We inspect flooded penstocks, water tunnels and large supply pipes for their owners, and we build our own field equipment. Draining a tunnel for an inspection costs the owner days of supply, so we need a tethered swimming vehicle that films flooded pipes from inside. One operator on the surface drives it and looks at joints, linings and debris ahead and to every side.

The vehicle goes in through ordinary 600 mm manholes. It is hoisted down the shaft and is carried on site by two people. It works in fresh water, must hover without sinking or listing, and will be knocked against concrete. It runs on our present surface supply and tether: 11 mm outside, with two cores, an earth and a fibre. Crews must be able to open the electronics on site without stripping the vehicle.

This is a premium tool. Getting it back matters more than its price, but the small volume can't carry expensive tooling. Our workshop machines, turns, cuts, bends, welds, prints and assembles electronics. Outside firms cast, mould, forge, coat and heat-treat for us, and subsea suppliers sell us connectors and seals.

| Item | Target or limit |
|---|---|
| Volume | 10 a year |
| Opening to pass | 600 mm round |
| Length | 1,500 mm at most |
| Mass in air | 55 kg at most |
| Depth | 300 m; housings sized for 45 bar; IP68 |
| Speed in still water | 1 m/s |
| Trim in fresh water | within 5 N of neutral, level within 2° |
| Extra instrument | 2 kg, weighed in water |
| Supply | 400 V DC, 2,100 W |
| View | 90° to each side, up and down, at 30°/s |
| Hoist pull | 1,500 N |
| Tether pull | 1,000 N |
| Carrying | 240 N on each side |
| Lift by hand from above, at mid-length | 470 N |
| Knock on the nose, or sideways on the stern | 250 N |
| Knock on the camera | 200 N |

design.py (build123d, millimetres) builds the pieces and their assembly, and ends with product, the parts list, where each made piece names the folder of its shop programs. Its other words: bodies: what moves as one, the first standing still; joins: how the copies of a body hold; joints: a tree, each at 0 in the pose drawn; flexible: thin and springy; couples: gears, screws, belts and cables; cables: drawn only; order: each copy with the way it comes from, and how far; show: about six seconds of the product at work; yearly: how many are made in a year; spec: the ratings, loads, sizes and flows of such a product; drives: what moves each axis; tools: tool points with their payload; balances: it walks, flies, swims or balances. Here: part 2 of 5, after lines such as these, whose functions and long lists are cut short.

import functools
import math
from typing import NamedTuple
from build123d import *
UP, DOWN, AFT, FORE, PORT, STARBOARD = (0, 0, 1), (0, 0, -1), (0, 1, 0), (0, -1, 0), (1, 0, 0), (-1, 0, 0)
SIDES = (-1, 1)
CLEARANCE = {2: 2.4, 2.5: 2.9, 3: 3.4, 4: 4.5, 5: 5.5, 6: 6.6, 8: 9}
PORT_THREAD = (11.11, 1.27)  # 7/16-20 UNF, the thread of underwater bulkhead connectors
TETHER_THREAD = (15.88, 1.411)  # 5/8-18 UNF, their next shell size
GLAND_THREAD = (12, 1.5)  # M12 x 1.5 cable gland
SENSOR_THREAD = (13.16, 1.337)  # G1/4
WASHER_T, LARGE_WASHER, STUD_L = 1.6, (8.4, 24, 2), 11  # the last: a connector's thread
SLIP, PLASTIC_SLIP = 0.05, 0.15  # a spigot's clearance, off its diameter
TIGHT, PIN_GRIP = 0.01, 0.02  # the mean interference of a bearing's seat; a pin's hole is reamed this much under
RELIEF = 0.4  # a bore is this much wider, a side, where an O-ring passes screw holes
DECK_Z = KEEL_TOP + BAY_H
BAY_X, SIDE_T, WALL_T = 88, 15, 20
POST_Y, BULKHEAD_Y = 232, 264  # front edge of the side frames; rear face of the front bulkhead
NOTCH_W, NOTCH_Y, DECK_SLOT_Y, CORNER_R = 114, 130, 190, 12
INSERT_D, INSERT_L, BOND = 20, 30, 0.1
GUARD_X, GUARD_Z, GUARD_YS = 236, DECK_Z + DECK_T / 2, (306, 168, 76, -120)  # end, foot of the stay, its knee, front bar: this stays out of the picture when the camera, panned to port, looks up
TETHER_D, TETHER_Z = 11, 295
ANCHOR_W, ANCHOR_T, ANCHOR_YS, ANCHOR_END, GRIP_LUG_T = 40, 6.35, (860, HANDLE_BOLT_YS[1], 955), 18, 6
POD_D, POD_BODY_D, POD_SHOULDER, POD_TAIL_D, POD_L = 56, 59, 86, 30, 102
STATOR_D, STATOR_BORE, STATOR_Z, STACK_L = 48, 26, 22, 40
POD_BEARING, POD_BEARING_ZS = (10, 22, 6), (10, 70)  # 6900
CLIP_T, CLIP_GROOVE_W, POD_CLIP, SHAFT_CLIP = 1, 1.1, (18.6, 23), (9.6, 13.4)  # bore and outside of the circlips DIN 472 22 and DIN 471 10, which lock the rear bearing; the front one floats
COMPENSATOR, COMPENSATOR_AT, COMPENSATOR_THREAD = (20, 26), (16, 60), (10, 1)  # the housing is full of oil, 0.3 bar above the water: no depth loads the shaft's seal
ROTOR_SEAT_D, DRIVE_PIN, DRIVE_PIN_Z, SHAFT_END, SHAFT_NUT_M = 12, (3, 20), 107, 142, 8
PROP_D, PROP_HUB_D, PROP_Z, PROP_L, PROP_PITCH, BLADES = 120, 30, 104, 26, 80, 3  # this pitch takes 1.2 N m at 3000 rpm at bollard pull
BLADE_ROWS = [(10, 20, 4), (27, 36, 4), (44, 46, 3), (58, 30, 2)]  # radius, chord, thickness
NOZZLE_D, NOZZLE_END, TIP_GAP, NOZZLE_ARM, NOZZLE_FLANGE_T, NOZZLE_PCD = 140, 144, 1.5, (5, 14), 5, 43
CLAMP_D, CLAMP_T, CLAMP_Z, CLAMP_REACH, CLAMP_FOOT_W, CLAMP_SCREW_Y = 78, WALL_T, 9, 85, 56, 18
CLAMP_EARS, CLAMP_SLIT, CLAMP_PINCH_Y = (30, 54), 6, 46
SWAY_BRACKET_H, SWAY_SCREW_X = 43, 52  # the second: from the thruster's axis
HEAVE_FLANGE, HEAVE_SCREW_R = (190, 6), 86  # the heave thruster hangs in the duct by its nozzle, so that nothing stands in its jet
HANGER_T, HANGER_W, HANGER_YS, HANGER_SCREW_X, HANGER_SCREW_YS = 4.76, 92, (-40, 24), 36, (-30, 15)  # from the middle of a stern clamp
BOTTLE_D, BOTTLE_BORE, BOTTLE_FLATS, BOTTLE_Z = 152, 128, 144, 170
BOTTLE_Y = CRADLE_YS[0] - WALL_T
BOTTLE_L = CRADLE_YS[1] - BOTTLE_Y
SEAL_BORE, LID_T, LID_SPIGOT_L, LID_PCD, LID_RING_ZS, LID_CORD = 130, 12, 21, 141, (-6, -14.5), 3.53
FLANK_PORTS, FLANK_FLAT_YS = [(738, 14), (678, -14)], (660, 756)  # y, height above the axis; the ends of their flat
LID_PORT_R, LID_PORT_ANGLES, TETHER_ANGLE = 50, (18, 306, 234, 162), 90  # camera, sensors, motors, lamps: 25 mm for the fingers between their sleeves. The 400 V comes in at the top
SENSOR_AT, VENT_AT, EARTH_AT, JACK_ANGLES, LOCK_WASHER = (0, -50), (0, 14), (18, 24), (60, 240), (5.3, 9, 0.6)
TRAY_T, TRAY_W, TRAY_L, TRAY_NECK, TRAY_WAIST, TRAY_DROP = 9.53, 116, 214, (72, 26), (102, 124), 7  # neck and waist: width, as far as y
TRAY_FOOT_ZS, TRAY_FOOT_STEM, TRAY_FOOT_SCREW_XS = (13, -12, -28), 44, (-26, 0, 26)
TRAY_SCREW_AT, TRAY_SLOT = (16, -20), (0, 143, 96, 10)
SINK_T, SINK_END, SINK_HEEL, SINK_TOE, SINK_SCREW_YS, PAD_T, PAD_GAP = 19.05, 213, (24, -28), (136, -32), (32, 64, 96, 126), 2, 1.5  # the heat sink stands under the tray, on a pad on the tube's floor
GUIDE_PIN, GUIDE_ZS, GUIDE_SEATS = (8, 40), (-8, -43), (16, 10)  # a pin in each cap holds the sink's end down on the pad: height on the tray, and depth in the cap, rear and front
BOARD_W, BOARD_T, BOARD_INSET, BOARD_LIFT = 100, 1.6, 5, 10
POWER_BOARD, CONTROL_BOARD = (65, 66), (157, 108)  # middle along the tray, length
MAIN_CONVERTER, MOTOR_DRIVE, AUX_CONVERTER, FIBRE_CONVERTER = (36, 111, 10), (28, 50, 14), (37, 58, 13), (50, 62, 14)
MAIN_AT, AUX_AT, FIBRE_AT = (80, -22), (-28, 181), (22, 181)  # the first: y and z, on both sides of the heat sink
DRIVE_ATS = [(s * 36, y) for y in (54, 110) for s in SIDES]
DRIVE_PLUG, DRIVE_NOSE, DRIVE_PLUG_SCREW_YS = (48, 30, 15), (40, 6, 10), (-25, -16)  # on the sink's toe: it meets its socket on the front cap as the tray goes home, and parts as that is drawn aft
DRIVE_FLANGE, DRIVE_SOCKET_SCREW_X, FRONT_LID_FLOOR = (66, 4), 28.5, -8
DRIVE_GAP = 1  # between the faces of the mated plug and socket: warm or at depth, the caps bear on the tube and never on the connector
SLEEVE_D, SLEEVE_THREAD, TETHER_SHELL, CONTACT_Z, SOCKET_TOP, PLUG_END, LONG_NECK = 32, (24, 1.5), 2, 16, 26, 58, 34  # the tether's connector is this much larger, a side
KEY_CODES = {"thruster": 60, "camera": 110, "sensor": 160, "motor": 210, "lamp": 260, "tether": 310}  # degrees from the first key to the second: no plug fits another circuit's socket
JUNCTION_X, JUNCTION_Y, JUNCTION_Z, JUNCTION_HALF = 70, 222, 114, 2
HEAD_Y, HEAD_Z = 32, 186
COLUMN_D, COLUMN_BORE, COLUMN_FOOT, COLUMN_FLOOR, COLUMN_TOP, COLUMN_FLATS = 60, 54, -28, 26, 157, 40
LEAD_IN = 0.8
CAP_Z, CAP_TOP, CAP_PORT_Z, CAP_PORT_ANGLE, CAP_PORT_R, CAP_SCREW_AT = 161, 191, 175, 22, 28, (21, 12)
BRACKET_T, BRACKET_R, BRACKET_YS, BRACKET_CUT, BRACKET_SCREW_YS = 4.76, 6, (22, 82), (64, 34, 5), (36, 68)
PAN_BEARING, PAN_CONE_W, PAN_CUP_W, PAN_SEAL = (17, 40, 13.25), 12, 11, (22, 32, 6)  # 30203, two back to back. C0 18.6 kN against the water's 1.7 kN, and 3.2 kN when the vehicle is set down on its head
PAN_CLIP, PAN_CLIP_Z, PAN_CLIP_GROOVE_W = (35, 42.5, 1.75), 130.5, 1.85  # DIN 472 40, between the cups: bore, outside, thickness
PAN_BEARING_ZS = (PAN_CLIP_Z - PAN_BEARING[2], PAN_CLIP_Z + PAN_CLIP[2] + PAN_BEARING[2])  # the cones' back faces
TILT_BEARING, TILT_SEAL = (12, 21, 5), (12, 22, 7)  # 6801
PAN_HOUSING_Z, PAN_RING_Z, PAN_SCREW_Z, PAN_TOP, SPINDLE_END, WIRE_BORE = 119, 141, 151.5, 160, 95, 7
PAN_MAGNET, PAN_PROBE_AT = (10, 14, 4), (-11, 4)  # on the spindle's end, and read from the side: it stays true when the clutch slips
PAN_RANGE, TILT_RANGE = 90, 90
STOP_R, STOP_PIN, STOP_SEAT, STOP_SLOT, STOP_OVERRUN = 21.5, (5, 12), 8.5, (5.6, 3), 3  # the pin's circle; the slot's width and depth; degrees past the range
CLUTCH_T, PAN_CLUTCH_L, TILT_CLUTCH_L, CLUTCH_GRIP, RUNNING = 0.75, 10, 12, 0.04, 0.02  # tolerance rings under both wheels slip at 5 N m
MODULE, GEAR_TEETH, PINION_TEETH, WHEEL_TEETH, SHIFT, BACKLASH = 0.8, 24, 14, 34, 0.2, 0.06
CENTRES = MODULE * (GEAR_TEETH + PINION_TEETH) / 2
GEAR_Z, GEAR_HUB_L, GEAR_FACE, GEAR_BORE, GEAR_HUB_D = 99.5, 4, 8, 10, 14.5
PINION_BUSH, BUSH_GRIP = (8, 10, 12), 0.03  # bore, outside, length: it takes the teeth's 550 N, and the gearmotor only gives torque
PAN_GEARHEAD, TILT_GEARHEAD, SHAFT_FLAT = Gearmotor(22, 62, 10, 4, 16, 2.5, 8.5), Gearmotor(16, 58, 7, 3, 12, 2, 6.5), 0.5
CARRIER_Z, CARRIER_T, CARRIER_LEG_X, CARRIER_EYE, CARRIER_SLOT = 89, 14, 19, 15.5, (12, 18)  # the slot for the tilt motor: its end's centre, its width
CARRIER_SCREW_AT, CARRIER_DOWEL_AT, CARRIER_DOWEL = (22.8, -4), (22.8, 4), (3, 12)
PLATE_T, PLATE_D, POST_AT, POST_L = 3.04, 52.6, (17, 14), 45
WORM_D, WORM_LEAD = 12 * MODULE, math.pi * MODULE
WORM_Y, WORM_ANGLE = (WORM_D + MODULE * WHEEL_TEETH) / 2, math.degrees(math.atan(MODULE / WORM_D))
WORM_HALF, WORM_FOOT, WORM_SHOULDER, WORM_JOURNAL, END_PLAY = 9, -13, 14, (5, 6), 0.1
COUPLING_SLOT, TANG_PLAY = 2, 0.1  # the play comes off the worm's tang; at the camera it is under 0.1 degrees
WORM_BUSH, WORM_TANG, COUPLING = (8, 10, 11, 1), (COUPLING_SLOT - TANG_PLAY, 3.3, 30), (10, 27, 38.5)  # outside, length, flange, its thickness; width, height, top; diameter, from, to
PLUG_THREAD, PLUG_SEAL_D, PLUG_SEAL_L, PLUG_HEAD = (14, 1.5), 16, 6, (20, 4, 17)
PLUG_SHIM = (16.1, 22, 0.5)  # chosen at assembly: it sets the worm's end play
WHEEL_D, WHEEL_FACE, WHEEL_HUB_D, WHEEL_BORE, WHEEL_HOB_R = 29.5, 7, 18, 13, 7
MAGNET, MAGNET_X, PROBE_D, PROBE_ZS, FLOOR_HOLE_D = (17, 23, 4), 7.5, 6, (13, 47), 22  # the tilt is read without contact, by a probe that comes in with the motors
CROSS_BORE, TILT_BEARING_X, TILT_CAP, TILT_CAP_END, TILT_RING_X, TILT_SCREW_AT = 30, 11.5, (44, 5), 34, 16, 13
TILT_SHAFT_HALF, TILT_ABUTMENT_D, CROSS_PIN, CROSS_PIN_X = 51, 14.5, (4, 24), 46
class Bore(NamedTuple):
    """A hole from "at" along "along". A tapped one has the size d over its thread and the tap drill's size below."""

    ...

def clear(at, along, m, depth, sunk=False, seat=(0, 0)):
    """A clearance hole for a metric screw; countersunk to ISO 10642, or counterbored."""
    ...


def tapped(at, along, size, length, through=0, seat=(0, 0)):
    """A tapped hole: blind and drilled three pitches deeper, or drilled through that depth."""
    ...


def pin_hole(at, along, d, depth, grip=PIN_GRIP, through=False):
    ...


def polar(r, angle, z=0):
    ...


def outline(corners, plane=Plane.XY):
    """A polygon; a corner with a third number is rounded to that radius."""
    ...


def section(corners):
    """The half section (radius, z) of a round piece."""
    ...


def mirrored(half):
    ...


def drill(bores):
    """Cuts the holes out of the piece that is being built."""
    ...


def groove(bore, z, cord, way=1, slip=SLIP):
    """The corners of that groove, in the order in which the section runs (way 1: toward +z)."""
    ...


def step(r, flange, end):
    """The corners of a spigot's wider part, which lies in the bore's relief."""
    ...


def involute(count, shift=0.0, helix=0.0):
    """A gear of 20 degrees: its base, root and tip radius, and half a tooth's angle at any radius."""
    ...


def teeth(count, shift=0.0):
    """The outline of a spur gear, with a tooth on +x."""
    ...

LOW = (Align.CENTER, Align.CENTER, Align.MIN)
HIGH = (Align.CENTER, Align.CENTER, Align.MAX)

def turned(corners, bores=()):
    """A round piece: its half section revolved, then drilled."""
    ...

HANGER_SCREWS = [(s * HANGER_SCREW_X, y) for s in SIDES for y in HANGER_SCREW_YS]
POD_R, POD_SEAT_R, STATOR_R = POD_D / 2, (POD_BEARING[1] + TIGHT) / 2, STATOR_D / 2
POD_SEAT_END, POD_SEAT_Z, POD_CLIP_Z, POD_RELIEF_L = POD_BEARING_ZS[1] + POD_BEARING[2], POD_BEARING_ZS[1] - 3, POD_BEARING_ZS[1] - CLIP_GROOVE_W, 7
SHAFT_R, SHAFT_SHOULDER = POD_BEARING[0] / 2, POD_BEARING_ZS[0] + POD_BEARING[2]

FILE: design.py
SHAFT_STEP, SHAFT_SEAT_R, SHAFT_CLIP_END = PROP_Z + PROP_L - 3, SHAFT_R + TIGHT / 2, POD_SEAT_END + CLIP_GROOVE_W
SEAL_LAND_R = SHAFT_R - RUNNING / 2  # the rear bearing passes over it without scoring it
SHAFT_SECTION = [(0, POD_BEARING_ZS[0]), (SHAFT_R - 0.5, POD_BEARING_ZS[0]), (SHAFT_SEAT_R, POD_BEARING_ZS[0] + 0.5), (SHAFT_SEAT_R, SHAFT_SHOULDER), (ROTOR_SEAT_D / 2, SHAFT_SHOULDER),
                 (ROTOR_SEAT_D / 2, POD_BEARING_ZS[1]), (SHAFT_SEAT_R, POD_BEARING_ZS[1]), (SHAFT_SEAT_R, POD_SEAT_END), (SHAFT_CLIP[0] / 2, POD_SEAT_END), (SHAFT_CLIP[0] / 2, SHAFT_CLIP_END), (SEAL_LAND_R, SHAFT_CLIP_END),
                 (SEAL_LAND_R, SHAFT_STEP - 1.5), (SHAFT_R - 0.6, SHAFT_STEP), (3.1, SHAFT_STEP), (3.1, SHAFT_STEP + 2.5),
                 (SHAFT_NUT_M / 2, SHAFT_STEP + 2.5), (SHAFT_NUT_M / 2, SHAFT_END - 1), (SHAFT_NUT_M / 2 - 1, SHAFT_END), (0, SHAFT_END)]
SHAFT_HOLES = [pin_hole((SHAFT_R, 0, DRIVE_PIN_Z), (-1, 0, 0), DRIVE_PIN[0], 2 * SHAFT_R, through=True)]


def make_thruster_shaft():
    return turned(SHAFT_SECTION, SHAFT_HOLES)


NOZZLE_SCREWS = [clear(polar(NOZZLE_PCD / 2, a, POD_L), DOWN, 4, POD_L - POD_SHOULDER, seat=(8, POD_L - POD_SHOULDER - NOZZLE_FLANGE_T)) for a in (45, 135, 225, 315)]


def make_nozzle():
    """A foil ring on four arms, with a fairing that is screwed to the housing's shoulder."""
    throat, outside, z = PROP_D / 2 + TIP_GAP, NOZZLE_D / 2, POD_SHOULDER
    with BuildPart() as part:
        with BuildSketch(Plane.XZ):
            with BuildLine():
                Line((throat, PROP_Z), (throat, PROP_Z + PROP_L))
                TangentArc((throat, PROP_Z), (outside - 4.5, z), tangent=(0, -1))
                Line((outside - 4.5, z), (outside - 1.5, z))
                ThreePointArc((outside - 1.5, z), (outside - 0.4, z + 3), (outside, z + 7))
                TangentArc((outside, z + 7), (throat + 3.5, NOZZLE_END), tangent=(0, 1))
                Line((throat + 3.5, NOZZLE_END), (throat + 1, NOZZLE_END))
                TangentArc((throat, PROP_Z + PROP_L), (throat + 1, NOZZLE_END), tangent=(0, 1))
            make_face()
        revolve(axis=Axis.Z)
        revolve(section([(POD_TAIL_D / 2 + 0.2, z), (POD_BODY_D / 2, z), (POD_BODY_D / 2, z + NOZZLE_FLANGE_T + 1), (POD_TAIL_D / 2 + 2, POD_L), (POD_TAIL_D / 2 + 0.2, POD_L)]), Axis.Z)
        with BuildSketch(Plane.XY.offset(z)):
            with PolarLocations((POD_TAIL_D / 2 + 3 + outside - 3) / 2, 4):
                Rectangle(outside - POD_TAIL_D / 2 - 6, NOZZLE_ARM[0])
        extrude(amount=NOZZLE_ARM[1])
        drill(NOZZLE_SCREWS)
    return part.part


HEAVE_NOZZLE_SCREWS = [clear(polar(HEAVE_SCREW_R, a, POD_SHOULDER + HEAVE_FLANGE[1]), DOWN, 6, HEAVE_FLANGE[1]) for a in range(45, 360, 90)]


def make_heave_nozzle():
    """The nozzle with a flange that lies on the upper plate."""
    with BuildPart() as part:
        add(make_nozzle())
        with BuildSketch(Plane.XY.offset(POD_SHOULDER)):
            Circle(HEAVE_FLANGE[0] / 2)
            Circle(NOZZLE_D / 2 - 2.5, mode=Mode.SUBTRACT)
        extrude(amount=HEAVE_FLANGE[1])
        drill(HEAVE_NOZZLE_SCREWS)
    return part.part


CLAMP_PINCH = clear((-CLAMP_EARS[0] / 2, CLAMP_PINCH_Y, CLAMP_T / 2), (1, 0, 0), 5, (CLAMP_EARS[0] - CLAMP_SLIT) / 2)
CLAMP_FOOT_SCREWS = [tapped((CLAMP_REACH, s * CLAMP_SCREW_Y, CLAMP_T / 2), (-1, 0, 0), 6, 22) for s in SIDES]
CLAMP_SWAY_SCREWS = [clear((SWAY_SCREW_X, s * CLAMP_SCREW_Y, CLAMP_T), DOWN, 6, CLAMP_T) for s in SIDES]
CLAMP_HOLES = [*CLAMP_FOOT_SCREWS, *CLAMP_SWAY_SCREWS, CLAMP_PINCH, tapped((CLAMP_EARS[0] / 2, CLAMP_PINCH_Y, CLAMP_T / 2), (-1, 0, 0), 5, CLAMP_PINCH.depth, CLAMP_PINCH.depth)]


def make_thruster_clamp():
    """A slit collar on a foot. It sits between the housing's step and the heads of the cap's screws."""
    with BuildPart() as part:
        with BuildSketch() as sketch:
            Circle(CLAMP_D / 2)
            Rectangle(CLAMP_REACH, CLAMP_FOOT_W, align=(Align.MIN, Align.CENTER))
            Rectangle(*CLAMP_EARS, align=(Align.CENTER, Align.MIN))
            fillet([v for v in sketch.vertices() if abs(math.hypot(v.X, v.Y) - CLAMP_D / 2) < 0.01 and abs(v.Y) > 1], 4)
            Circle(POD_R, mode=Mode.SUBTRACT)
            Rectangle(CLAMP_SLIT, CLAMP_EARS[1], align=(Align.CENTER, Align.MIN), mode=Mode.SUBTRACT)
        extrude(amount=CLAMP_T)
        drill(CLAMP_HOLES)
    return part.part


SWAY_BRACKET_HOLES = [*CLAMP_FOOT_SCREWS, *[tapped(b.at, DOWN, 6, CLAMP_T, CLAMP_T) for b in CLAMP_SWAY_SCREWS]]


def make_sway_bracket():
    """Stays under the upper plate. The sway thruster's clamp is screwed to it through the starboard window, and so comes off with the float on. Its x runs up"""
    with BuildPart() as part:
        with BuildSketch():
            with Locations((CLAMP_REACH - SWAY_BRACKET_H / 2, 0)):
                RectangleRounded(SWAY_BRACKET_H, CLAMP_FOOT_W, 2)
        extrude(amount=CLAMP_T)
        drill(SWAY_BRACKET_HOLES)
    return part.part


HANGER_CLAMP_SCREWS = [clear((s * CLAMP_SCREW_Y, 0, HANGER_T), DOWN, 6, HANGER_T, sunk=True) for s in SIDES]
HANGER_HOLES = [*HANGER_CLAMP_SCREWS, *[clear((x, y, HANGER_T), DOWN, 6, HANGER_T) for x, y in HANGER_SCREWS]]


def make_thruster_hanger():
    """Is screwed on from below: with both stern thrusters down, the bottle's tray slides out aft."""
    with BuildPart() as part:
        extrude(outline(mirrored([(HANGER_W / 2, y, 6) for y in HANGER_YS])), HANGER_T, dir=UP)
        drill(HANGER_HOLES)
    return part.part


@functools.cache
def make_left_propeller():
    """A slot in the hub takes the shaft's cross pin."""
    with BuildPart() as blade:
        for r, chord, thick in BLADE_ROWS:
            with BuildSketch(Plane.YZ.offset(r)):
                with Locations((0, PROP_Z + PROP_L / 2)):
                    Ellipse(chord / 2, thick / 2, rotation=-math.degrees(math.atan(PROP_PITCH / (2 * math.pi * r))))
        loft()
    with BuildPart() as part:
        revolve(section([(SHAFT_R + 0.05, PROP_Z), (PROP_HUB_D / 2, PROP_Z), (PROP_HUB_D / 2, PROP_Z + PROP_L, 2), (4.2, PROP_Z + PROP_L), (4.2, SHAFT_STEP + 1), (SHAFT_R + 0.05, SHAFT_STEP + 1)]), Axis.Z)
        with PolarLocations(0, BLADES, 30):
            add(blade.part)
        with Locations((0, 0, DRIVE_PIN_Z + 1.5)):
            Box(21, 3.1, 10, align=HIGH, mode=Mode.SUBTRACT)
    return part.part


def make_right_propeller():
    return mirror(make_left_propeller(), Plane.YZ)


def make_stator():
    inner, ends = STATOR_BORE / 2, STATOR_R - 2.5
    return turned([(inner, STATOR_Z - 4), (ends, STATOR_Z - 4), (ends, STATOR_Z), (STATOR_R - 0.02, STATOR_Z), (STATOR_R - 0.02, STATOR_Z + STACK_L), (ends, STATOR_Z + STACK_L), (ends, STATOR_Z + STACK_L + 4), (inner, STATOR_Z + STACK_L + 4)])


def ring(bore, outside, width):
    with BuildPart() as part:
        with BuildSketch():
            Circle(outside / 2)
            if bore:
                Circle(bore / 2, mode=Mode.SUBTRACT)
        extrude(amount=width)
    return part.part


def make_compensator():
    """Its sprung diaphragm has the water on one side and the thruster's oil on the other."""
    with BuildPart() as part:
        Cylinder(COMPENSATOR_THREAD[0] / 2, 8, align=HIGH)
        with BuildSketch():
            RegularPolygon(7, 6, major_radius=False)
        extrude(amount=6)
        revolve(section([(0, 6), (COMPENSATOR[0] / 2, 6), (COMPENSATOR[0] / 2, COMPENSATOR[1], 2), (1.5, COMPENSATOR[1]), (1.5, COMPENSATOR[1] - 3), (0, COMPENSATOR[1] - 3)]), Axis.Z)
    return part.part


def block(size):
    with BuildPart() as part:
        Box(*size, align=LOW)
    return part.part


# ---------------------------------------------------------------- bottle

BOTTLE_R, SEAL_R = BOTTLE_D / 2, SEAL_BORE / 2
LID_ANGLES = range(30, 360, 60)
BOTTLE_HALF = [(BOTTLE_BORE / 2, LID_SPIGOT_L + 4), (SEAL_R, LID_SPIGOT_L + 1), (SEAL_R, 2), (SEAL_R + 0.7, 0), (BOTTLE_R - 0.5, 0), (BOTTLE_R, 0.5)]
BOTTLE_SECTION = [*BOTTLE_HALF, *[(r, BOTTLE_L - z) for r, z in reversed(BOTTLE_HALF)]]
BOTTLE_FLAT_ZS = [(0, WALL_T + 0.1), tuple(y - BOTTLE_Y for y in FLANK_FLAT_YS), (BOTTLE_L - WALL_T - 0.1, BOTTLE_L)]
BOTTLE_PORTS = [tapped((s * BOTTLE_FLATS / 2, h, y - BOTTLE_Y), (-s, 0, 0), PORT_THREAD, 11, 11) for y, h in FLANK_PORTS for s in SIDES]
BOTTLE_HOLES = [*BOTTLE_PORTS, *[tapped(polar(LID_PCD / 2, a, z), way, 5, 25) for z, way in ((0, UP), (BOTTLE_L, DOWN)) for a in LID_ANGLES]]


def make_bottle_tube():
    """The flats at its ends stop in shoulders, which hold it between the cradles while a cap is pushed in or drawn."""
    with BuildPart() as part:
        revolve(section(BOTTLE_SECTION), Axis.Z)
        for start, end in BOTTLE_FLAT_ZS:
            with Locations(*[(s * BOTTLE_R, 0, start) for s in SIDES]):
                Box(BOTTLE_D - BOTTLE_FLATS, BOTTLE_D, end - start, align=LOW, mode=Mode.SUBTRACT)
        drill(BOTTLE_HOLES)
    return part.part


LID_SPIGOT_R, LID_L = (SEAL_BORE - SLIP) / 2, LID_T + LID_SPIGOT_L
LID_RIM = [(LID_SPIGOT_R - 0.7, -LID_SPIGOT_L), (LID_SPIGOT_R, 2 - LID_SPIGOT_L), *groove(SEAL_BORE, LID_RING_ZS[1], LID_CORD), *groove(SEAL_BORE, LID_RING_ZS[0], LID_CORD),
           (LID_SPIGOT_R, 0), (BOTTLE_R, 0), (BOTTLE_R, LID_T - 1), (BOTTLE_R - 1, LID_T), (0, LID_T)]
FRONT_LID_SECTION = [(0, FRONT_LID_FLOOR), (56, FRONT_LID_FLOOR), (56, -LID_SPIGOT_L), *LID_RIM]
REAR_LID_SECTION = [(0, -LID_SPIGOT_L), *LID_RIM]
LID_SCREWS = [clear(polar(LID_PCD / 2, a, LID_T), DOWN, 5, LID_T) for a in LID_ANGLES]  # they reach the tube before the O-rings do; serrated washers on bare seats bond caps and tube to earth and anode
LID_JACKS = [tapped(polar(LID_PCD / 2, a, LID_T), DOWN, 5, LID_T, LID_T) for a in JACK_ANGLES]  # two of the cap's own screws jack it out here
LID_GUIDES = [pin_hole((0, z - TRAY_DROP, face), UP, GUIDE_PIN[0], seat) for z, face, seat in zip(GUIDE_ZS, (-LID_SPIGOT_L, FRONT_LID_FLOOR), GUIDE_SEATS)]
LID_SOCKET_SCREWS = [tapped((s * DRIVE_SOCKET_SCREW_X, SINK_TOE[1] + DRIVE_PLUG[2] / 2 - TRAY_DROP, FRONT_LID_FLOOR), UP, 3, 7.5) for s in SIDES]
FRONT_LID_HOLES = [*LID_SCREWS, *LID_JACKS, tapped((0, 0, LID_T), DOWN, 6, 10), LID_GUIDES[1], *LID_SOCKET_SCREWS]
LID_PORTS = [tapped(polar(LID_PORT_R, a, LID_T), DOWN, PORT_THREAD, 14, LID_L) for a in LID_PORT_ANGLES]
TETHER_PORT = tapped(polar(LID_PORT_R, TETHER_ANGLE, LID_T), DOWN, TETHER_THREAD, 14, LID_L)
SENSOR_PORT = tapped((*SENSOR_AT, LID_T), DOWN, SENSOR_THREAD, 15, LID_L)
VENT_PORT = tapped((*VENT_AT, LID_T), DOWN, PORT_THREAD, 14, LID_L)
LID_TRAY_SCREWS = [tapped((s * TRAY_SCREW_AT[0], TRAY_SCREW_AT[1] - TRAY_DROP, -LID_SPIGOT_L), UP, 5, 13) for s in SIDES]
EARTH_STUD = tapped((*EARTH_AT, -LID_SPIGOT_L), UP, 4, 9)
REAR_LID_HOLES = [*LID_SCREWS, *LID_JACKS, *LID_PORTS, TETHER_PORT, SENSOR_PORT, VENT_PORT, *LID_TRAY_SCREWS, EARTH_STUD, LID_GUIDES[0]]


def make_bottle_front_cap():
    return turned(FRONT_LID_SECTION, FRONT_LID_HOLES)


def make_bottle_rear_cap():
    return turned(REAR_LID_SECTION, REAR_LID_HOLES)


def unit_screws(size):
    return [(0, s * (size[1] / 2 - 7)) for s in SIDES]


def board_screws(length):
    return [(s * (BOARD_W / 2 - BOARD_INSET), t * (length / 2 - BOARD_INSET)) for t in SIDES for s in SIDES]


TRAY_UNITS = [*[(MOTOR_DRIVE, at) for at in DRIVE_ATS], (AUX_CONVERTER, AUX_AT), (FIBRE_CONVERTER, FIBRE_AT)]
TRAY_UNIT_SCREWS = [clear((x + u, y + v, TRAY_T), DOWN, 3, TRAY_T) for size, (x, y) in TRAY_UNITS for u, v in unit_screws(size)]
TRAY_SINK_SCREWS = [clear((0, y, TRAY_T), DOWN, 5, TRAY_T, sunk=True) for y in SINK_SCREW_YS]
TRAY_POSTS = [tapped((u, y + v, TRAY_T), DOWN, 3, TRAY_T, TRAY_T) for y, length in (POWER_BOARD, CONTROL_BOARD) for u, v in board_screws(length)]
TRAY_HOLES = [*TRAY_UNIT_SCREWS, *TRAY_SINK_SCREWS, *TRAY_POSTS, *[tapped((x, TRAY_T, TRAY_T / 2), (0, 1, 0), 5, 12.5) for x in TRAY_FOOT_SCREW_XS]]
TRAY_PLAN = [(TRAY_NECK[0] / 2, TRAY_T), (TRAY_NECK[0] / 2, TRAY_NECK[1], 4), (TRAY_WAIST[0] / 2, TRAY_NECK[1], 4), (TRAY_WAIST[0] / 2, TRAY_WAIST[1], 4), (TRAY_W / 2, TRAY_WAIST[1], 2), (TRAY_W / 2, TRAY_L, 4)]
TRAY_SCREWS = [clear((s * TRAY_SCREW_AT[0], TRAY_SCREW_AT[1], TRAY_T), DOWN, 5, TRAY_T) for s in SIDES]
TRAY_FOOT_SCREWS = [clear((x, z, 0), UP, 5, TRAY_T, sunk=True) for x, z in (*[(x, TRAY_T / 2) for x in TRAY_FOOT_SCREW_XS], (0, TRAY_SCREW_AT[1]))]  # the last holds the heat sink
TRAY_FOOT_HOLES = [*TRAY_SCREWS, *TRAY_FOOT_SCREWS, clear((0, GUIDE_ZS[0], 0), UP, GUIDE_PIN[0], TRAY_T)]


def make_board_tray():
    """Leads the drives' heat into the heat sink; all its joints have thermal paste. Its y runs forward from the cap."""
    with BuildPart() as part:
        extrude(outline(mirrored(TRAY_PLAN)), TRAY_T, dir=UP)
        with BuildSketch():
            with Locations(TRAY_SLOT[:2]):
                SlotOverall(*TRAY_SLOT[2:])
        extrude(amount=TRAY_T, mode=Mode.SUBTRACT)
        drill(TRAY_HOLES)
    return part.part


def make_tray_foot():
    """Lies flat on the rear cap, between its ports. Its y runs up."""
    top, shoulder, bottom = TRAY_FOOT_ZS
    half = [(TRAY_NECK[0] / 2, top), (TRAY_NECK[0] / 2, shoulder), (TRAY_FOOT_STEM / 2, shoulder), (TRAY_FOOT_STEM / 2, bottom)]
    with BuildPart() as part:
        extrude(outline(mirrored([(*corner, 4) for corner in half])), TRAY_T, dir=UP)
        drill(TRAY_FOOT_HOLES)
    return part.part


SOLE_R = BOTTLE_BORE / 2 - PAD_GAP
SOLE_Z = TRAY_DROP - SOLE_R
SINK_OUTLINE = [(TRAY_T, 0), (TRAY_T, SINK_HEEL[1]), (*SINK_HEEL, 6), (SINK_HEEL[0], SOLE_Z - 0.5), (SINK_END, SOLE_Z - 0.5), (SINK_END, SINK_TOE[1]), (*SINK_TOE, 6), (SINK_TOE[0], 0)]
SINK_UNIT_SCREWS = [tapped((MAIN_AT[0] + v, MAIN_AT[1], SINK_T), DOWN, 3, SINK_T, SINK_T) for _, v in unit_screws(MAIN_CONVERTER)]
SINK_GUIDES = [pin_hole((y, z, SINK_T / 2), (way, 0, 0), GUIDE_PIN[0], depth, grip=-RUNNING)._replace(sink=GUIDE_PIN[0] + 2 * lead_in)
               for y, z, way, depth, lead_in in zip((TRAY_T, SINK_END), GUIDE_ZS, (1, -1), (16, 10), (0.5, 1.5))]
SINK_HOLES = [*SINK_UNIT_SCREWS, *[tapped((y, 0, SINK_T / 2), (0, -1, 0), 5, 12.5) for y in SINK_SCREW_YS], tapped((TRAY_T, TRAY_SCREW_AT[1], SINK_T / 2), (1, 0, 0), 5, 12.5),
              *SINK_GUIDES, *[tapped((SINK_END + y, SINK_TOE[1], SINK_T / 2), (0, -1, 0), 3, 7) for y in DRIVE_PLUG_SCREW_YS]]
TUBE_AXIS = Plane((0, TRAY_DROP, SINK_T / 2), z_dir=(1, 0, 0))


def make_heat_sink():
    """Carries both main converters. Its sole is rounded to the tube: 125 W, and 170 W at the peak, go to the water at 0.2 K/W. Its x runs forward, its y up."""
    with BuildPart() as part:
        extrude(outline(SINK_OUTLINE), SINK_T, dir=UP)
        with BuildSketch(TUBE_AXIS):
            Circle(SOLE_R)
        extrude(amount=SINK_END, mode=Mode.INTERSECT)
        drill(SINK_HOLES)
    return part.part


def make_gap_pad():
    """Sticks to the heat sink's sole; its film slides on the tube, which squeezes it by 0.5; the guide pins keep that between 0.3 and 0.7."""
    with BuildPart() as part:
        with BuildSketch(TUBE_AXIS.offset(SINK_HEEL[0])):
            Circle(SOLE_R + PAD_T)
            Circle(SOLE_R, mode=Mode.SUBTRACT)
        extrude(amount=SINK_END - SINK_HEEL[0])
        Box(SINK_END, BOTTLE_R, SINK_T, align=(Align.MIN, Align.MAX, Align.MIN), mode=Mode.INTERSECT)
    return part.part


DRIVE_SOCKET_L = BOTTLE_L - LID_SPIGOT_L + FRONT_LID_FLOOR - SINK_END - DRIVE_GAP
DRIVE_PLUG_SCREWS = [clear((0, y, DRIVE_PLUG[2]), DOWN, 3, DRIVE_PLUG[2], seat=(6, 5)) for y in DRIVE_PLUG_SCREW_YS]
DRIVE_SOCKET_SCREWS = [clear((s * DRIVE_SOCKET_SCREW_X, DRIVE_SOCKET_L - DRIVE_FLANGE[1], DRIVE_PLUG[2] / 2), (0, 1, 0), 3, DRIVE_FLANGE[1]) for s in SIDES]
BEHIND, AHEAD = (Align.CENTER, Align.MAX, Align.CENTER), (Align.CENTER, Align.MIN, Align.CENTER)


def make_drive_plug():
    """Takes the twelve phases of the four drives. Its y runs forward from its mouth."""
    with BuildPart() as part:
        with Locations((0, 0, DRIVE_PLUG[2] / 2)):
            Box(*DRIVE_PLUG, align=BEHIND)
            Box(DRIVE_NOSE[0] + PLASTIC_SLIP, DRIVE_NOSE[1], DRIVE_NOSE[2] + PLASTIC_SLIP, align=BEHIND, mode=Mode.SUBTRACT)
        drill(DRIVE_PLUG_SCREWS)
    return part.part


def make_drive_socket():
    """Takes the tails of the tube's four sockets. Its nose floats in its body, and finds the plug after the guide pin has entered the sink."""
    with BuildPart() as part:
        with Locations((0, 0, DRIVE_PLUG[2] / 2)):
            Box(*DRIVE_NOSE, align=BEHIND)
            chamfer(part.edges().group_by(Axis.Y)[0], 1)
            Box(DRIVE_PLUG[0], DRIVE_SOCKET_L, DRIVE_PLUG[2], align=AHEAD)
            with Locations((0, DRIVE_SOCKET_L, 0)):
                Box(*DRIVE_FLANGE, DRIVE_PLUG[2], align=BEHIND)
        drill(DRIVE_SOCKET_SCREWS)
    return part.part


def bare_board(length):
    with BuildPart() as part:
        with BuildSketch():
            Rectangle(BOARD_W, length)
            with Locations(*board_screws(length)):
                Circle(1.6, mode=Mode.SUBTRACT)
        extrude(amount=BOARD_T)
    return part.part


def make_power_board():
    return bare_board(POWER_BOARD[1])


def make_control_board():
    return bare_board(CONTROL_BOARD[1])


def unit_holes(size):
    return [tapped((u, v, 0), DOWN, 3, 6.5) for u, v in unit_screws(size)]


def make_unit(size):
    """A converter or drive that hangs by its base plate under the tray."""
    with BuildPart() as part:
        Box(*size, align=HIGH)
        fillet(part.edges().filter_by(Axis.Z), 2)
        drill(unit_holes(size))
    return part.part


MAIN_SCREWS = [clear((u, v, -MAIN_CONVERTER[2]), UP, 3, MAIN_CONVERTER[2]) for u, v in unit_screws(MAIN_CONVERTER)]


def make_main_converter():
    with BuildPart() as part:
        Box(*MAIN_CONVERTER, align=HIGH)
        fillet(part.edges().filter_by(Axis.Z), 2)
        drill(MAIN_SCREWS)
    return part.part


def shell(circuit):
    """How much larger that circuit's connector is, a side."""
    return TETHER_SHELL * (circuit == "tether")


def socket_mouth(z, more=0):
    """The threaded end of a connector, from its outside to the floor of its bore."""
    r = SLEEVE_THREAD[0] / 2 + more
    return [(9 + more, z + 14), (r, z + 14), (r, z + SOCKET_TOP), (7 + more, z + SOCKET_TOP), (7 + more, z + CONTACT_Z), (0, z + CONTACT_Z)]


def keys(circuit, z, play=0):
    """The two keys in a socket's bore; with play, a plug's keyways."""
    with BuildPart() as part:
        with Locations(*[Rot(0, 0, a) * Pos(6.5 + shell(circuit), 0, z + CONTACT_Z) for a in (0, KEY_CODES[circuit])]):
            Box(1.2 + play, 2 + play, SOCKET_TOP - CONTACT_Z, align=LOW)
    return part.part


def make_socket(circuit, neck=0):
    more, stud = shell(circuit), (TETHER_THREAD if circuit == "tether" else PORT_THREAD)[0] / 2
    with BuildPart() as part:
        revolve(section([(0, -STUD_L), (stud, -STUD_L), (stud, 0), (9 + more, 0), *socket_mouth(neck, more)]), Axis.Z)
        with BuildSketch():
            RegularPolygon(10 + 1.35 * more, 6)
        extrude(amount=7)
        add(keys(circuit, neck).solids())
    return part.part


def make_plug(circuit):
    body = [(7, CONTACT_Z + 0.2), (7, SOCKET_TOP), (11, SOCKET_TOP), (11, SOCKET_TOP + 5), (8.5, SOCKET_TOP + 5), (8.5, PLUG_END - 10), (6, PLUG_END)]
    with BuildPart() as part:
        revolve(section([(0, CONTACT_Z + 0.2), *[(r + shell(circuit), z) for r, z in body], (0, PLUG_END)]), Axis.Z)
        add(keys(circuit, 0, play=0.2).solids(), mode=Mode.SUBTRACT)
    return part.part


def make_sleeve(blind=False, more=0):
    """The red locking sleeve of a plug; blind, it caps a spare socket."""
    r, thread = SLEEVE_D / 2 + more, SLEEVE_THREAD[0] / 2 + more
    inside = [(0, SOCKET_TOP + 12), (0, SOCKET_TOP)] if blind else [(8.8 + more, SOCKET_TOP + 12), (8.8 + more, SOCKET_TOP + 5), (thread, SOCKET_TOP + 5)]
    with BuildPart() as part:
        revolve(section([(thread, 12), (r, 12, 1), (r, SOCKET_TOP + 12, 3), *inside, *[(thread, SOCKET_TOP)] * blind]), Axis.Z)
        with PolarLocations(r + 9.3, 6):
            Cylinder(10, 2 * PLUG_END, mode=Mode.SUBTRACT)  # grip flutes
    return part.part


JUNCTION_FACE = BULKHEAD_Y - WALL_T - JUNCTION_Y


def make_junction(circuit):
    """A T with a socket above and below, moulded on its lead; its stub goes through the bulkhead."""
    half = socket_mouth(JUNCTION_HALF)
    with BuildPart() as part:
        revolve(section([*half, *[(r, -z) for r, z in reversed(half)]]), Axis.Z)
        with BuildSketch(Plane.XZ):
            Circle(8.5)
        extrude(amount=-JUNCTION_FACE)
        with BuildSketch(Plane.XZ):
            Circle(GLAND_THREAD[0] / 2)
        extrude(amount=-JUNCTION_FACE - WALL_T - 9)
        add(keys(circuit, JUNCTION_HALF).solids())
    return part.part


def make_fitting(thread, length, flats, height):
    """A screw-in fitting with an O-ring under its hexagon: the depth sensor, whose diaphragm is its outer face, the vacuum test plug, and a thruster's fill valve under its cap."""
    with BuildPart() as part:
        Cylinder(thread[0] / 2, length, align=HIGH)
        with BuildSketch():
            RegularPolygon(flats / 2, 6, major_radius=False)
        extrude(amount=8)
        Cylinder(flats / 2 - 1.5, height, align=LOW)
    return part.part


def make_earth_tag():
    return ring(4.3, 10, 1)


def make_tether_grip():
    """A mesh sleeve with a lug and a bend limiter; z = 0 is the top of the lug, and y = 0 its bolt."""
    drop = DECK_Z - ANCHOR_T - TETHER_Z
    with BuildPart() as part:
        with BuildSketch():
            with Locations((0, 10)):
                RectangleRounded(22, 46, 8)
            Circle(CLEARANCE[8] / 2, mode=Mode.SUBTRACT)
        extrude(amount=-GRIP_LUG_T)
        with Locations((0, 25, 0)):
            Box(6, 14, drop - 6.5, align=HIGH)
        sleeve = Plane((0, 0, -drop), x_dir=(1, 0, 0), z_dir=AFT)
        add(turned([(5.7, 16), (9, 16), (9, 36), (7.5, 40), (7.5, 95), (9, 97), (6.8, 140), (5.7, 140)]).moved(sleeve.location))
    return part.part


# ---------------------------------------------------------------- head

BRACKET_Z = HEAD_Z + CAP_TOP
BRACKET_DROP = BRACKET_Z - DECK_Z - 2
BRACKET_TOP_SCREWS = [clear((s * CAP_SCREW_AT[0], HEAD_Y + CAP_SCREW_AT[1], BRACKET_T), DOWN, 6, BRACKET_T) for s in SIDES]
BRACKET_LEG_SCREWS = [clear((s * (NOTCH_W / 2 - BRACKET_T), y, GUARD_Z - BRACKET_Z), (s, 0, 0), 6, BRACKET_T) for s in SIDES for y in BRACKET_SCREW_YS]


def make_head_bracket():
    """Bridges the notch of the upper plate."""
    x = NOTCH_W / 2
    leg = [(x, BRACKET_T, BRACKET_R + BRACKET_T), (x, -BRACKET_DROP), (x - BRACKET_T, -BRACKET_DROP), (x - BRACKET_T, 0, BRACKET_R)]
    with BuildPart() as part:
        extrude(outline(mirrored(leg), Plane.XZ.offset(-BRACKET_YS[0])), BRACKET_YS[1] - BRACKET_YS[0], dir=AFT)
        extrude(outline(mirrored([(BRACKET_CUT[0] / 2, 0), (BRACKET_CUT[0] / 2, *BRACKET_CUT[1:])])), BRACKET_T, dir=UP, mode=Mode.SUBTRACT)
        drill(BRACKET_TOP_SCREWS + BRACKET_LEG_SCREWS)
    return part.part

COLUMN_R, STEM_R, PAN_SEAT_R = COLUMN_D / 2, PAN_BEARING[0] / 2, (PAN_BEARING[1] - 2 * TIGHT) / 2  # N7, as the cups turn with the column; each lies between the circlip and its cone
JOURNAL_R, TILT_SEAT_R, GEAR_SEAT_R, WHEEL_SEAT_R = TILT_BEARING[0] / 2, (TILT_BEARING[1] - TIGHT) / 2, (GEAR_BORE - RUNNING) / 2, (WHEEL_BORE - RUNNING) / 2
SPACER_Z, SPINDLE_SHOULDER = PAN_BEARING_ZS[0] + PAN_CONE_W, PAN_BEARING_ZS[1]
GEAR_TOP = GEAR_Z + GEAR_HUB_L + GEAR_FACE
SPINDLE_SECTION = [(WIRE_BORE / 2, SPINDLE_END), (GEAR_BORE / 2 - 0.4, SPINDLE_END), (GEAR_SEAT_R, SPINDLE_END + 1), (GEAR_SEAT_R, GEAR_TOP), (STEM_R - 0.6, GEAR_TOP), (STEM_R, GEAR_TOP + 0.6),
                   (STEM_R, SPINDLE_SHOULDER), (PAN_SEAL[0] / 2 - 0.3, SPINDLE_SHOULDER), (PAN_SEAL[0] / 2, SPINDLE_SHOULDER + 0.8), (PAN_SEAL[0] / 2, CAP_Z), (COLUMN_R - 0.4, CAP_Z), (COLUMN_R, CAP_Z + 0.4),
                   (COLUMN_R, CAP_TOP - 1), (COLUMN_R - 1, CAP_TOP), (0, CAP_TOP), (0, CAP_PORT_Z + 2), (WIRE_BORE / 2, CAP_PORT_Z + 2)]
SPINDLE_THREAD = (PAN_BEARING[0], 1, GEAR_TOP, PAN_BEARING_ZS[0] + 2.5)
CAP_PORTS = [tapped(polar(COLUMN_R, 90 + s * CAP_PORT_ANGLE, CAP_PORT_Z), polar(-1, 90 + s * CAP_PORT_ANGLE), PORT_THREAD, 15, seat=(21, COLUMN_R - CAP_PORT_R)) for s in SIDES]
SPINDLE_HOLES = [*CAP_PORTS, *[Bore(b.at, b.along, WIRE_BORE, COLUMN_R, through=False) for b in CAP_PORTS], *[tapped((s * CAP_SCREW_AT[0], CAP_SCREW_AT[1], CAP_TOP), DOWN, 6, 13) for s in SIDES],
                 pin_hole((0, -STOP_R, CAP_Z), UP, STOP_PIN[0], STOP_SEAT)]


def make_pan_spindle():
    """The column's fixed cap with the hollow stem on which the column turns."""
    return turned(SPINDLE_SECTION, SPINDLE_HOLES)


PAN_SPACER_L = SPINDLE_SHOULDER - PAN_CONE_W - SPACER_Z
PAN_SPACER_SECTION = [(STEM_R + 0.05, 0), (STEM_R + 3, 0), (STEM_R + 3, PAN_SPACER_L), (STEM_R + 0.05, PAN_SPACER_L)]


def make_pan_spacer():
    """Lies between the cones, so that the nut clamps solid metal; it is lapped at assembly until the rollers have no play."""
    return turned(PAN_SPACER_SECTION)


PAN_SPIGOT_R, PAN_SEAL_Z = (COLUMN_BORE - SLIP) / 2, PAN_TOP - 2 * PAN_SEAL[2]
PAN_SCREW_ANGLES = (0, 90, 180)
POSTS = [(s * POST_AT[0], t * POST_AT[1]) for s in SIDES for t in SIDES]
PAN_RELIEF_Z, PAN_WEB_R, PAN_WEB_Z = PAN_SCREW_Z - 4, PAN_SEAL[0] / 2 + 1, SPINDLE_SHOULDER + 0.5  # the web backs the seals
PAN_HOUSING_SECTION = [(PAN_SEAT_R + 0.3, PAN_HOUSING_Z), (PAN_SPIGOT_R - 0.3, PAN_HOUSING_Z), (PAN_SPIGOT_R, PAN_HOUSING_Z + 0.8), *groove(COLUMN_BORE, PAN_RING_Z, 2), *reversed(step(PAN_SPIGOT_R, COLUMN_TOP, PAN_RELIEF_Z + 0.5)),
                       (COLUMN_R, COLUMN_TOP), (COLUMN_R, PAN_TOP),
                       (PAN_SEAL[1] / 2 + 0.3, PAN_TOP), (PAN_SEAL[1] / 2, PAN_TOP - 0.8), (PAN_SEAL[1] / 2, PAN_SEAL_Z), (PAN_WEB_R, PAN_SEAL_Z), (PAN_WEB_R, PAN_WEB_Z), (PAN_SEAT_R, PAN_WEB_Z),
                       (PAN_SEAT_R, PAN_CLIP_Z + PAN_CLIP_GROOVE_W), (PAN_CLIP[1] / 2, PAN_CLIP_Z + PAN_CLIP_GROOVE_W), (PAN_CLIP[1] / 2, PAN_CLIP_Z), (PAN_SEAT_R, PAN_CLIP_Z), (PAN_SEAT_R, PAN_HOUSING_Z + 0.5)]
CARRIER_SCREW_ATS, CARRIER_DOWEL_ATS = [[(s * x, y) for s in SIDES] for x, y in (CARRIER_SCREW_AT, CARRIER_DOWEL_AT)]
PAN_HOUSING_HOLES = [*[tapped((x, y, PAN_HOUSING_Z), UP, 3, 6.5) for x, y in CARRIER_SCREW_ATS], *[pin_hole((x, y, PAN_HOUSING_Z), UP, CARRIER_DOWEL[0], CARRIER_DOWEL[1] / 2 + 1) for x, y in CARRIER_DOWEL_ATS],
                     *[tapped(polar(PAN_SPIGOT_R + RELIEF, a, PAN_SCREW_Z), polar(-1, a), 3, 6.5) for a in PAN_SCREW_ANGLES]]


def stop_slot():
    """The way of the spindle's stop pin: it saves the wires when the column is turned by hand."""
    half = PAN_RANGE + STOP_OVERRUN
    with BuildSketch(Plane.XY.offset(PAN_TOP)) as sketch:
        with BuildLine(mode=Mode.PRIVATE) as way:
            CenterArc((0, 0), STOP_R, 270 - half, 2 * half)
        SlotArc(way.wire(), STOP_SLOT[0])
    return sketch.sketch


def make_pan_housing():
    """Its flange puts the water's 10 kN on the column's end, at 30 MPa."""
    with BuildPart() as part:
        revolve(section(PAN_HOUSING_SECTION), Axis.Z)
        extrude(stop_slot(), STOP_SLOT[1], dir=DOWN, mode=Mode.SUBTRACT)
        drill(PAN_HOUSING_HOLES)
    return part.part


COLUMN_SECTION = [(0, COLUMN_FOOT), (COLUMN_R - 1, COLUMN_FOOT), (COLUMN_R, COLUMN_FOOT + 1), (COLUMN_R, COLUMN_TOP - 0.2), (COLUMN_R - 0.2, COLUMN_TOP), (COLUMN_BORE / 2 + RELIEF + 0.4, COLUMN_TOP), (COLUMN_BORE / 2 + RELIEF, COLUMN_TOP - 1.2),
                  (COLUMN_BORE / 2 + RELIEF, PAN_RELIEF_Z), (COLUMN_BORE / 2, PAN_RELIEF_Z - 1.5), (COLUMN_BORE / 2, COLUMN_FLOOR), (FLOOR_HOLE_D / 2, COLUMN_FLOOR), (FLOOR_HOLE_D / 2, 8), (0, 8)]
COLUMN_FLAT_TOP = TILT_CAP[0] / 2 + 1
TILT_SCREWS = [(s * TILT_SCREW_AT, t * TILT_SCREW_AT) for s in SIDES for t in SIDES]
COLUMN_SCREWS = [clear(polar(COLUMN_R, a, PAN_SCREW_Z), polar(-1, a), 3, COLUMN_R - COLUMN_BORE / 2 + 0.2, sunk=True) for a in PAN_SCREW_ANGLES]
WORM_CEILING = WORM_SHOULDER + WORM_BUSH[3]
WORM_ROOM = tapped((0, WORM_Y, COLUMN_FOOT), UP, PLUG_THREAD, WORM_FOOT - COLUMN_FOOT + 2.5, WORM_CEILING - COLUMN_FOOT, seat=(PLUG_SEAL_D, PLUG_SEAL_L))
WORM_BUSH_SEAT = Bore((0, WORM_Y, WORM_CEILING), UP, WORM_BUSH[0], COLUMN_FLOOR - WORM_CEILING, reamed=True)  # in line with the plug's, from one set-up
COLUMN_HOLES = [*COLUMN_SCREWS, *[tapped((s * COLUMN_FLATS / 2, y, z), (-s, 0, 0), 3, 8) for s in SIDES for y, z in TILT_SCREWS]]


def make_column():
    with BuildPart() as part:
        revolve(section(COLUMN_SECTION), Axis.Z)
        with Locations(*[(s * (COLUMN_FLATS / 2 + 10), 0, COLUMN_FLAT_TOP) for s in SIDES]):
            Box(20, COLUMN_D, COLUMN_D, align=HIGH, mode=Mode.SUBTRACT)
        Cylinder(CROSS_BORE / 2, COLUMN_D, rotation=(0, 90, 0), mode=Mode.SUBTRACT)
        drill([*COLUMN_HOLES, WORM_ROOM])
        drill([WORM_BUSH_SEAT])
        mouths = [(CROSS_BORE, (s * COLUMN_FLATS / 2, 0, 0), (-s, 0, 0)) for s in SIDES] + [(PLUG_SEAL_D, WORM_ROOM.at, UP)]
        drill([Bore(at, along, d, 2 * LEAD_IN, sink=d + 2 * LEAD_IN) for d, at, along in mouths])  # lead-ins for the O-rings
    return part.part


CARRIER_TOP, CARRIER_H = CARRIER_Z + CARRIER_T, PAN_HOUSING_Z - CARRIER_Z
CARRIER_BORE = Bore((0, -CENTRES, CARRIER_TOP), DOWN, PINION_BUSH[1], CARRIER_T, reamed=True)  # for the pinion's bush and the motor's pilot
CARRIER_DOWELS = [pin_hole((x, y, PAN_HOUSING_Z), DOWN, CARRIER_DOWEL[0], CARRIER_DOWEL[1] / 2 + 1, grip=-RUNNING) for x, y in CARRIER_DOWEL_ATS]
CARRIER_MOTOR_SCREWS = [clear((s * PAN_GEARHEAD.screw_x, -CENTRES, CARRIER_TOP), DOWN, PAN_GEARHEAD.screw, CARRIER_T, seat=(5, 2.5)) for s in SIDES]
CARRIER_SCREWS = [clear((x, y, CARRIER_Z), UP, 3, CARRIER_H) for x, y in CARRIER_SCREW_ATS]
CARRIER_HOLES = [*CARRIER_SCREWS, *[tapped((x, y, CARRIER_Z), UP, 4, 9) for x, y in POSTS], Bore((*PAN_PROBE_AT, CARRIER_Z), UP, PROBE_D + BOND, CARRIER_T)]


def carrier_plan():
    with BuildSketch() as sketch:
        Circle(PLATE_D / 2)
        Circle(CARRIER_EYE / 2, mode=Mode.SUBTRACT)
        with Locations((0, CARRIER_SLOT[0] + 10)):
            SlotCenterToCenter(20, CARRIER_SLOT[1], rotation=90, mode=Mode.SUBTRACT)
    return sketch.sketch


def make_gear_carrier():
    """Hangs by two dowelled legs under the pan housing, and so sets the pan gears' centres within 0.03."""
    with BuildPart() as part:
        extrude(carrier_plan().moved(Pos(0, 0, CARRIER_Z)), CARRIER_H, dir=UP)
        with Locations((0, 0, CARRIER_TOP)):
            Box(2 * CARRIER_LEG_X, PLATE_D, CARRIER_H, align=LOW, mode=Mode.SUBTRACT)
        drill([CARRIER_BORE, *CARRIER_DOWELS, *CARRIER_MOTOR_SCREWS, *CARRIER_HOLES])
    return part.part


TILT_PLATE_HOLES = [Bore((0, WORM_Y, PLATE_T), DOWN, TILT_GEARHEAD.pilot, PLATE_T, reamed=True), Bore((MAGNET_X, 0, PLATE_T), DOWN, PROBE_D + BOND, PLATE_T),
                    *[clear((s * TILT_GEARHEAD.screw_x, WORM_Y, PLATE_T), DOWN, TILT_GEARHEAD.screw, PLATE_T) for s in SIDES], *[clear((x, y, PLATE_T), DOWN, 4, PLATE_T) for x, y in POSTS]]


def make_tilt_motor_plate():
    """Carries the tilt motor, the angle probe and the head's inner plugs. It may sit 0.3 off: the coupling takes that up."""
    with BuildPart() as part:
        with BuildSketch():
            Circle(PLATE_D / 2)
            with Locations((0, -CENTRES - 10)):
                SlotCenterToCenter(20, PAN_GEARHEAD.d + 2, rotation=90, mode=Mode.SUBTRACT)  # room for the pan motor
        extrude(amount=PLATE_T)
        drill(TILT_PLATE_HOLES)
    return part.part


def clutch_seat(bore, top, length):
    """The corners of a tolerance ring's seat in a wheel, from its mouth."""
    r = bore / 2 + CLUTCH_T
    return [(r + 0.3, top), (r, top - 0.3), (r, top - length), (bore / 2, top - length)] if length else [(bore / 2, top)]


def make_clutch(bore, length):
    return ring(bore - RUNNING - CLUTCH_GRIP, bore + 2 * CLUTCH_T + CLUTCH_GRIP, length)


def gear_blank(bore, hub_d, hub_l, count, shift, clutch):
    tip, top = MODULE * (count / 2 + 1 + shift), hub_l + GEAR_FACE
    return [(bore / 2 + 0.3, 0), (hub_d / 2 - 0.3, 0), (hub_d / 2, 0.3), (hub_d / 2, hub_l), (tip, hub_l), (tip, top), *clutch_seat(bore, top, clutch), (bore / 2, 0.3)]


PAN_GEAR = (GEAR_BORE, GEAR_HUB_D, GEAR_HUB_L, GEAR_TEETH, -SHIFT, PAN_CLUTCH_L)
PAN_PINION = (PAN_GEARHEAD.shaft - 2 * SHAFT_FLAT, PINION_BUSH[0] - RUNNING, PINION_BUSH[2], PINION_TEETH, SHIFT, 0)
PINION_L = PINION_BUSH[2] + GEAR_FACE


def spur_gear(sizes):
    (_, _, hub_l, count, shift, _), blank = sizes, gear_blank(*sizes)
    with BuildPart() as part:
        extrude(teeth(count, shift).moved(Pos(0, 0, hub_l)), GEAR_FACE, dir=UP)
        revolve(section([(0, 0), *blank[1:4], (0, hub_l)]), Axis.Z)
        revolve(section([(0, blank[5][1]), *blank[6:], blank[0], (0, 0)]), Axis.Z, mode=Mode.SUBTRACT)
    return part.part


def d_bore(d):
    """Fits a gearmotor's flatted shaft."""
    with BuildSketch() as sketch:
        Circle(d / 2 + 0.01)
        with Locations((d / 2 - SHAFT_FLAT + 0.02, 0)):
            Rectangle(d, d, align=(Align.MIN, Align.CENTER), mode=Mode.SUBTRACT)
    return sketch.sketch


def make_pan_gear():
    return spur_gear(PAN_GEAR)


def make_pan_pinion():
    """Its hub is the journal that runs in the carrier's bush."""
    with BuildPart() as part:
        add(spur_gear(PAN_PINION))
        extrude(d_bore(PAN_GEARHEAD.shaft), PINION_L, dir=UP, mode=Mode.SUBTRACT)
    return part.part


WORM_TIP, WORM_ROOT = WORM_D / 2 + MODULE, WORM_D / 2 - 1.25 * MODULE
WORM_NECK, WORM_END, WORM_JOURNAL_R, WORM_FACES = WORM_ROOT - 0.1, WORM_FOOT - WORM_JOURNAL[1], WORM_JOURNAL[0] / 2 - RUNNING, (WORM_FOOT + END_PLAY / 2, WORM_SHOULDER - END_PLAY / 2)
WORM_GAP = round(WORM_LEAD / 2 - 2.5 * MODULE * math.tan(math.radians(20)) + 0.12, 2)  # at the root, with the backlash
WORM_SECTION = [(0, WORM_END), (WORM_JOURNAL_R - 0.5, WORM_END), (WORM_JOURNAL_R, WORM_END + 0.5), (WORM_JOURNAL_R, WORM_FACES[0]), (WORM_NECK, WORM_FACES[0]), (WORM_NECK, -WORM_HALF),
                (WORM_TIP, -WORM_HALF), (WORM_TIP, WORM_HALF), (WORM_NECK, WORM_HALF), (WORM_NECK, WORM_FACES[1]), (WORM_JOURNAL_R, WORM_FACES[1]),
                (WORM_JOURNAL_R, WORM_TANG[2] - 0.5), (WORM_JOURNAL_R - 0.5, WORM_TANG[2]), (0, WORM_TANG[2])]


def make_worm():
    """One start, right-handed, hardened. It runs in its own bush and in the plug, which put its 370 N of thrust into the column."""
    flank = (WORM_TIP + 0.2 - WORM_ROOT) * math.tan(math.radians(20))
    gap = section([(WORM_ROOT, -WORM_GAP / 2), (WORM_TIP + 0.2, -WORM_GAP / 2 - flank), (WORM_TIP + 0.2, WORM_GAP / 2 + flank), (WORM_ROOT, WORM_GAP / 2)])
    with BuildPart() as turn:
        with BuildLine() as path:
            Helix(WORM_LEAD, WORM_LEAD, WORM_D / 2)
        sweep(gap, path.wire(), is_frenet=True)
    with BuildPart() as part:
        revolve(section(WORM_SECTION), Axis.Z)
        for k in range(-4, 4):
            add(turn.part.moved(Pos(0, 0, k * WORM_LEAD)), mode=Mode.SUBTRACT, clean=False)
        with Locations(*[(s * (WORM_TANG[0] / 2 + 1), 0, WORM_TANG[2]) for s in SIDES]):
            Box(2, WORM_JOURNAL[0], WORM_TANG[1], align=HIGH, mode=Mode.SUBTRACT)  # the tang for the coupling
    return part.part


def make_worm_bush():
    (outside, length, flange, t), r = WORM_BUSH, WORM_JOURNAL[0] / 2
    return turned([(r, 0), (flange / 2, 0), (flange / 2, t), ((outside + BUSH_GRIP) / 2, t), ((outside + BUSH_GRIP) / 2, t + length), (r, t + length)])


def make_coupling():
    d, bottom, top = COUPLING
    with BuildPart() as part:
        revolve(section([(0, bottom), (d / 2, bottom), (d / 2, top), (0, top)]), Axis.Z)
        extrude(d_bore(TILT_GEARHEAD.shaft).moved(Pos(0, 0, top)), 7, dir=DOWN, mode=Mode.SUBTRACT)
        with Locations((0, 0, bottom)):
            Box(COUPLING_SLOT, d, WORM_TANG[1], align=LOW, mode=Mode.SUBTRACT)
    return part.part


WHEEL_END = END_PLAY - TILT_BEARING_X


def make_worm_wheel():
    """Throated, so that it bears along lines: 220 N and 360 MPa at 3 N m, 470 MPa when the clutch slips. It has a gap on +x."""
    half_face, pitch_r = WHEEL_FACE / 2, MODULE * WHEEL_TEETH / 2
    with BuildPart() as gap:
        for z in (-half_face - 0.1, 0, half_face + 0.1):
            _, root, _, half = involute(WHEEL_TEETH, z * z / (2 * WHEEL_HOB_R * MODULE), WORM_ANGLE)
            lean, radii = math.degrees(z * math.tan(math.radians(WORM_ANGLE)) / pitch_r), [root + (WHEEL_D / 2 + 0.1 - root) * k / 4 for k in range(5)]
            flanks = [[polar(r, lean + s * (180 / WHEEL_TEETH - half(r))) for r in radii] for s in SIDES]
            with BuildSketch(Plane.XY.offset(z)):
                with BuildLine():
                    for flank, end in zip(flanks, (0, -1)):
                        Spline(*flank)
                        Line(flanks[0][end], flanks[1][end])
                make_face()
        loft()
    with BuildPart() as part:
        revolve(section([(TILT_ABUTMENT_D / 2, WHEEL_END), (WHEEL_HUB_D / 2, WHEEL_END + 1.5), (WHEEL_HUB_D / 2, -half_face), (WHEEL_D / 2, -half_face), (WHEEL_D / 2, half_face),
                         *clutch_seat(WHEEL_BORE, half_face, TILT_CLUTCH_L), (WHEEL_BORE / 2, WHEEL_END)]), Axis.Z)
        Torus(WORM_Y, WORM_D / 2 - MODULE, mode=Mode.SUBTRACT)
        with PolarLocations(0, WHEEL_TEETH):
            add(gap.part, mode=Mode.SUBTRACT)
    return part.part


PLUG_SPIGOT_R, PLUG_RING_Z, PLUG_NECK = (PLUG_SEAL_D - SLIP) / 2, COLUMN_FOOT + 2.6, COLUMN_FOOT + PLUG_SEAL_L - 0.5
PLUG_FACE = COLUMN_FOOT - PLUG_SHIM[2]
PLUG_SECTION = [(0, PLUG_FACE - PLUG_HEAD[1]), (PLUG_HEAD[0] / 2 - 0.5, PLUG_FACE - PLUG_HEAD[1]), (PLUG_HEAD[0] / 2, PLUG_FACE - PLUG_HEAD[1] + 0.5), (PLUG_HEAD[0] / 2, PLUG_FACE), (PLUG_SPIGOT_R, PLUG_FACE),
                *groove(PLUG_SEAL_D, PLUG_RING_Z, 1.5), (PLUG_SPIGOT_R, PLUG_NECK), (5.9, PLUG_NECK), (5.9, PLUG_NECK + 2.5), (PLUG_THREAD[0] / 2, PLUG_NECK + 2.5), (PLUG_THREAD[0] / 2, WORM_FOOT - 1), (PLUG_THREAD[0] / 2 - 1, WORM_FOOT),
                (WORM_JOURNAL[0] / 2 + 0.3, WORM_FOOT), (WORM_JOURNAL[0] / 2, WORM_FOOT - 0.3), (WORM_JOURNAL[0] / 2, WORM_END - 1), (0, WORM_END - 1)]
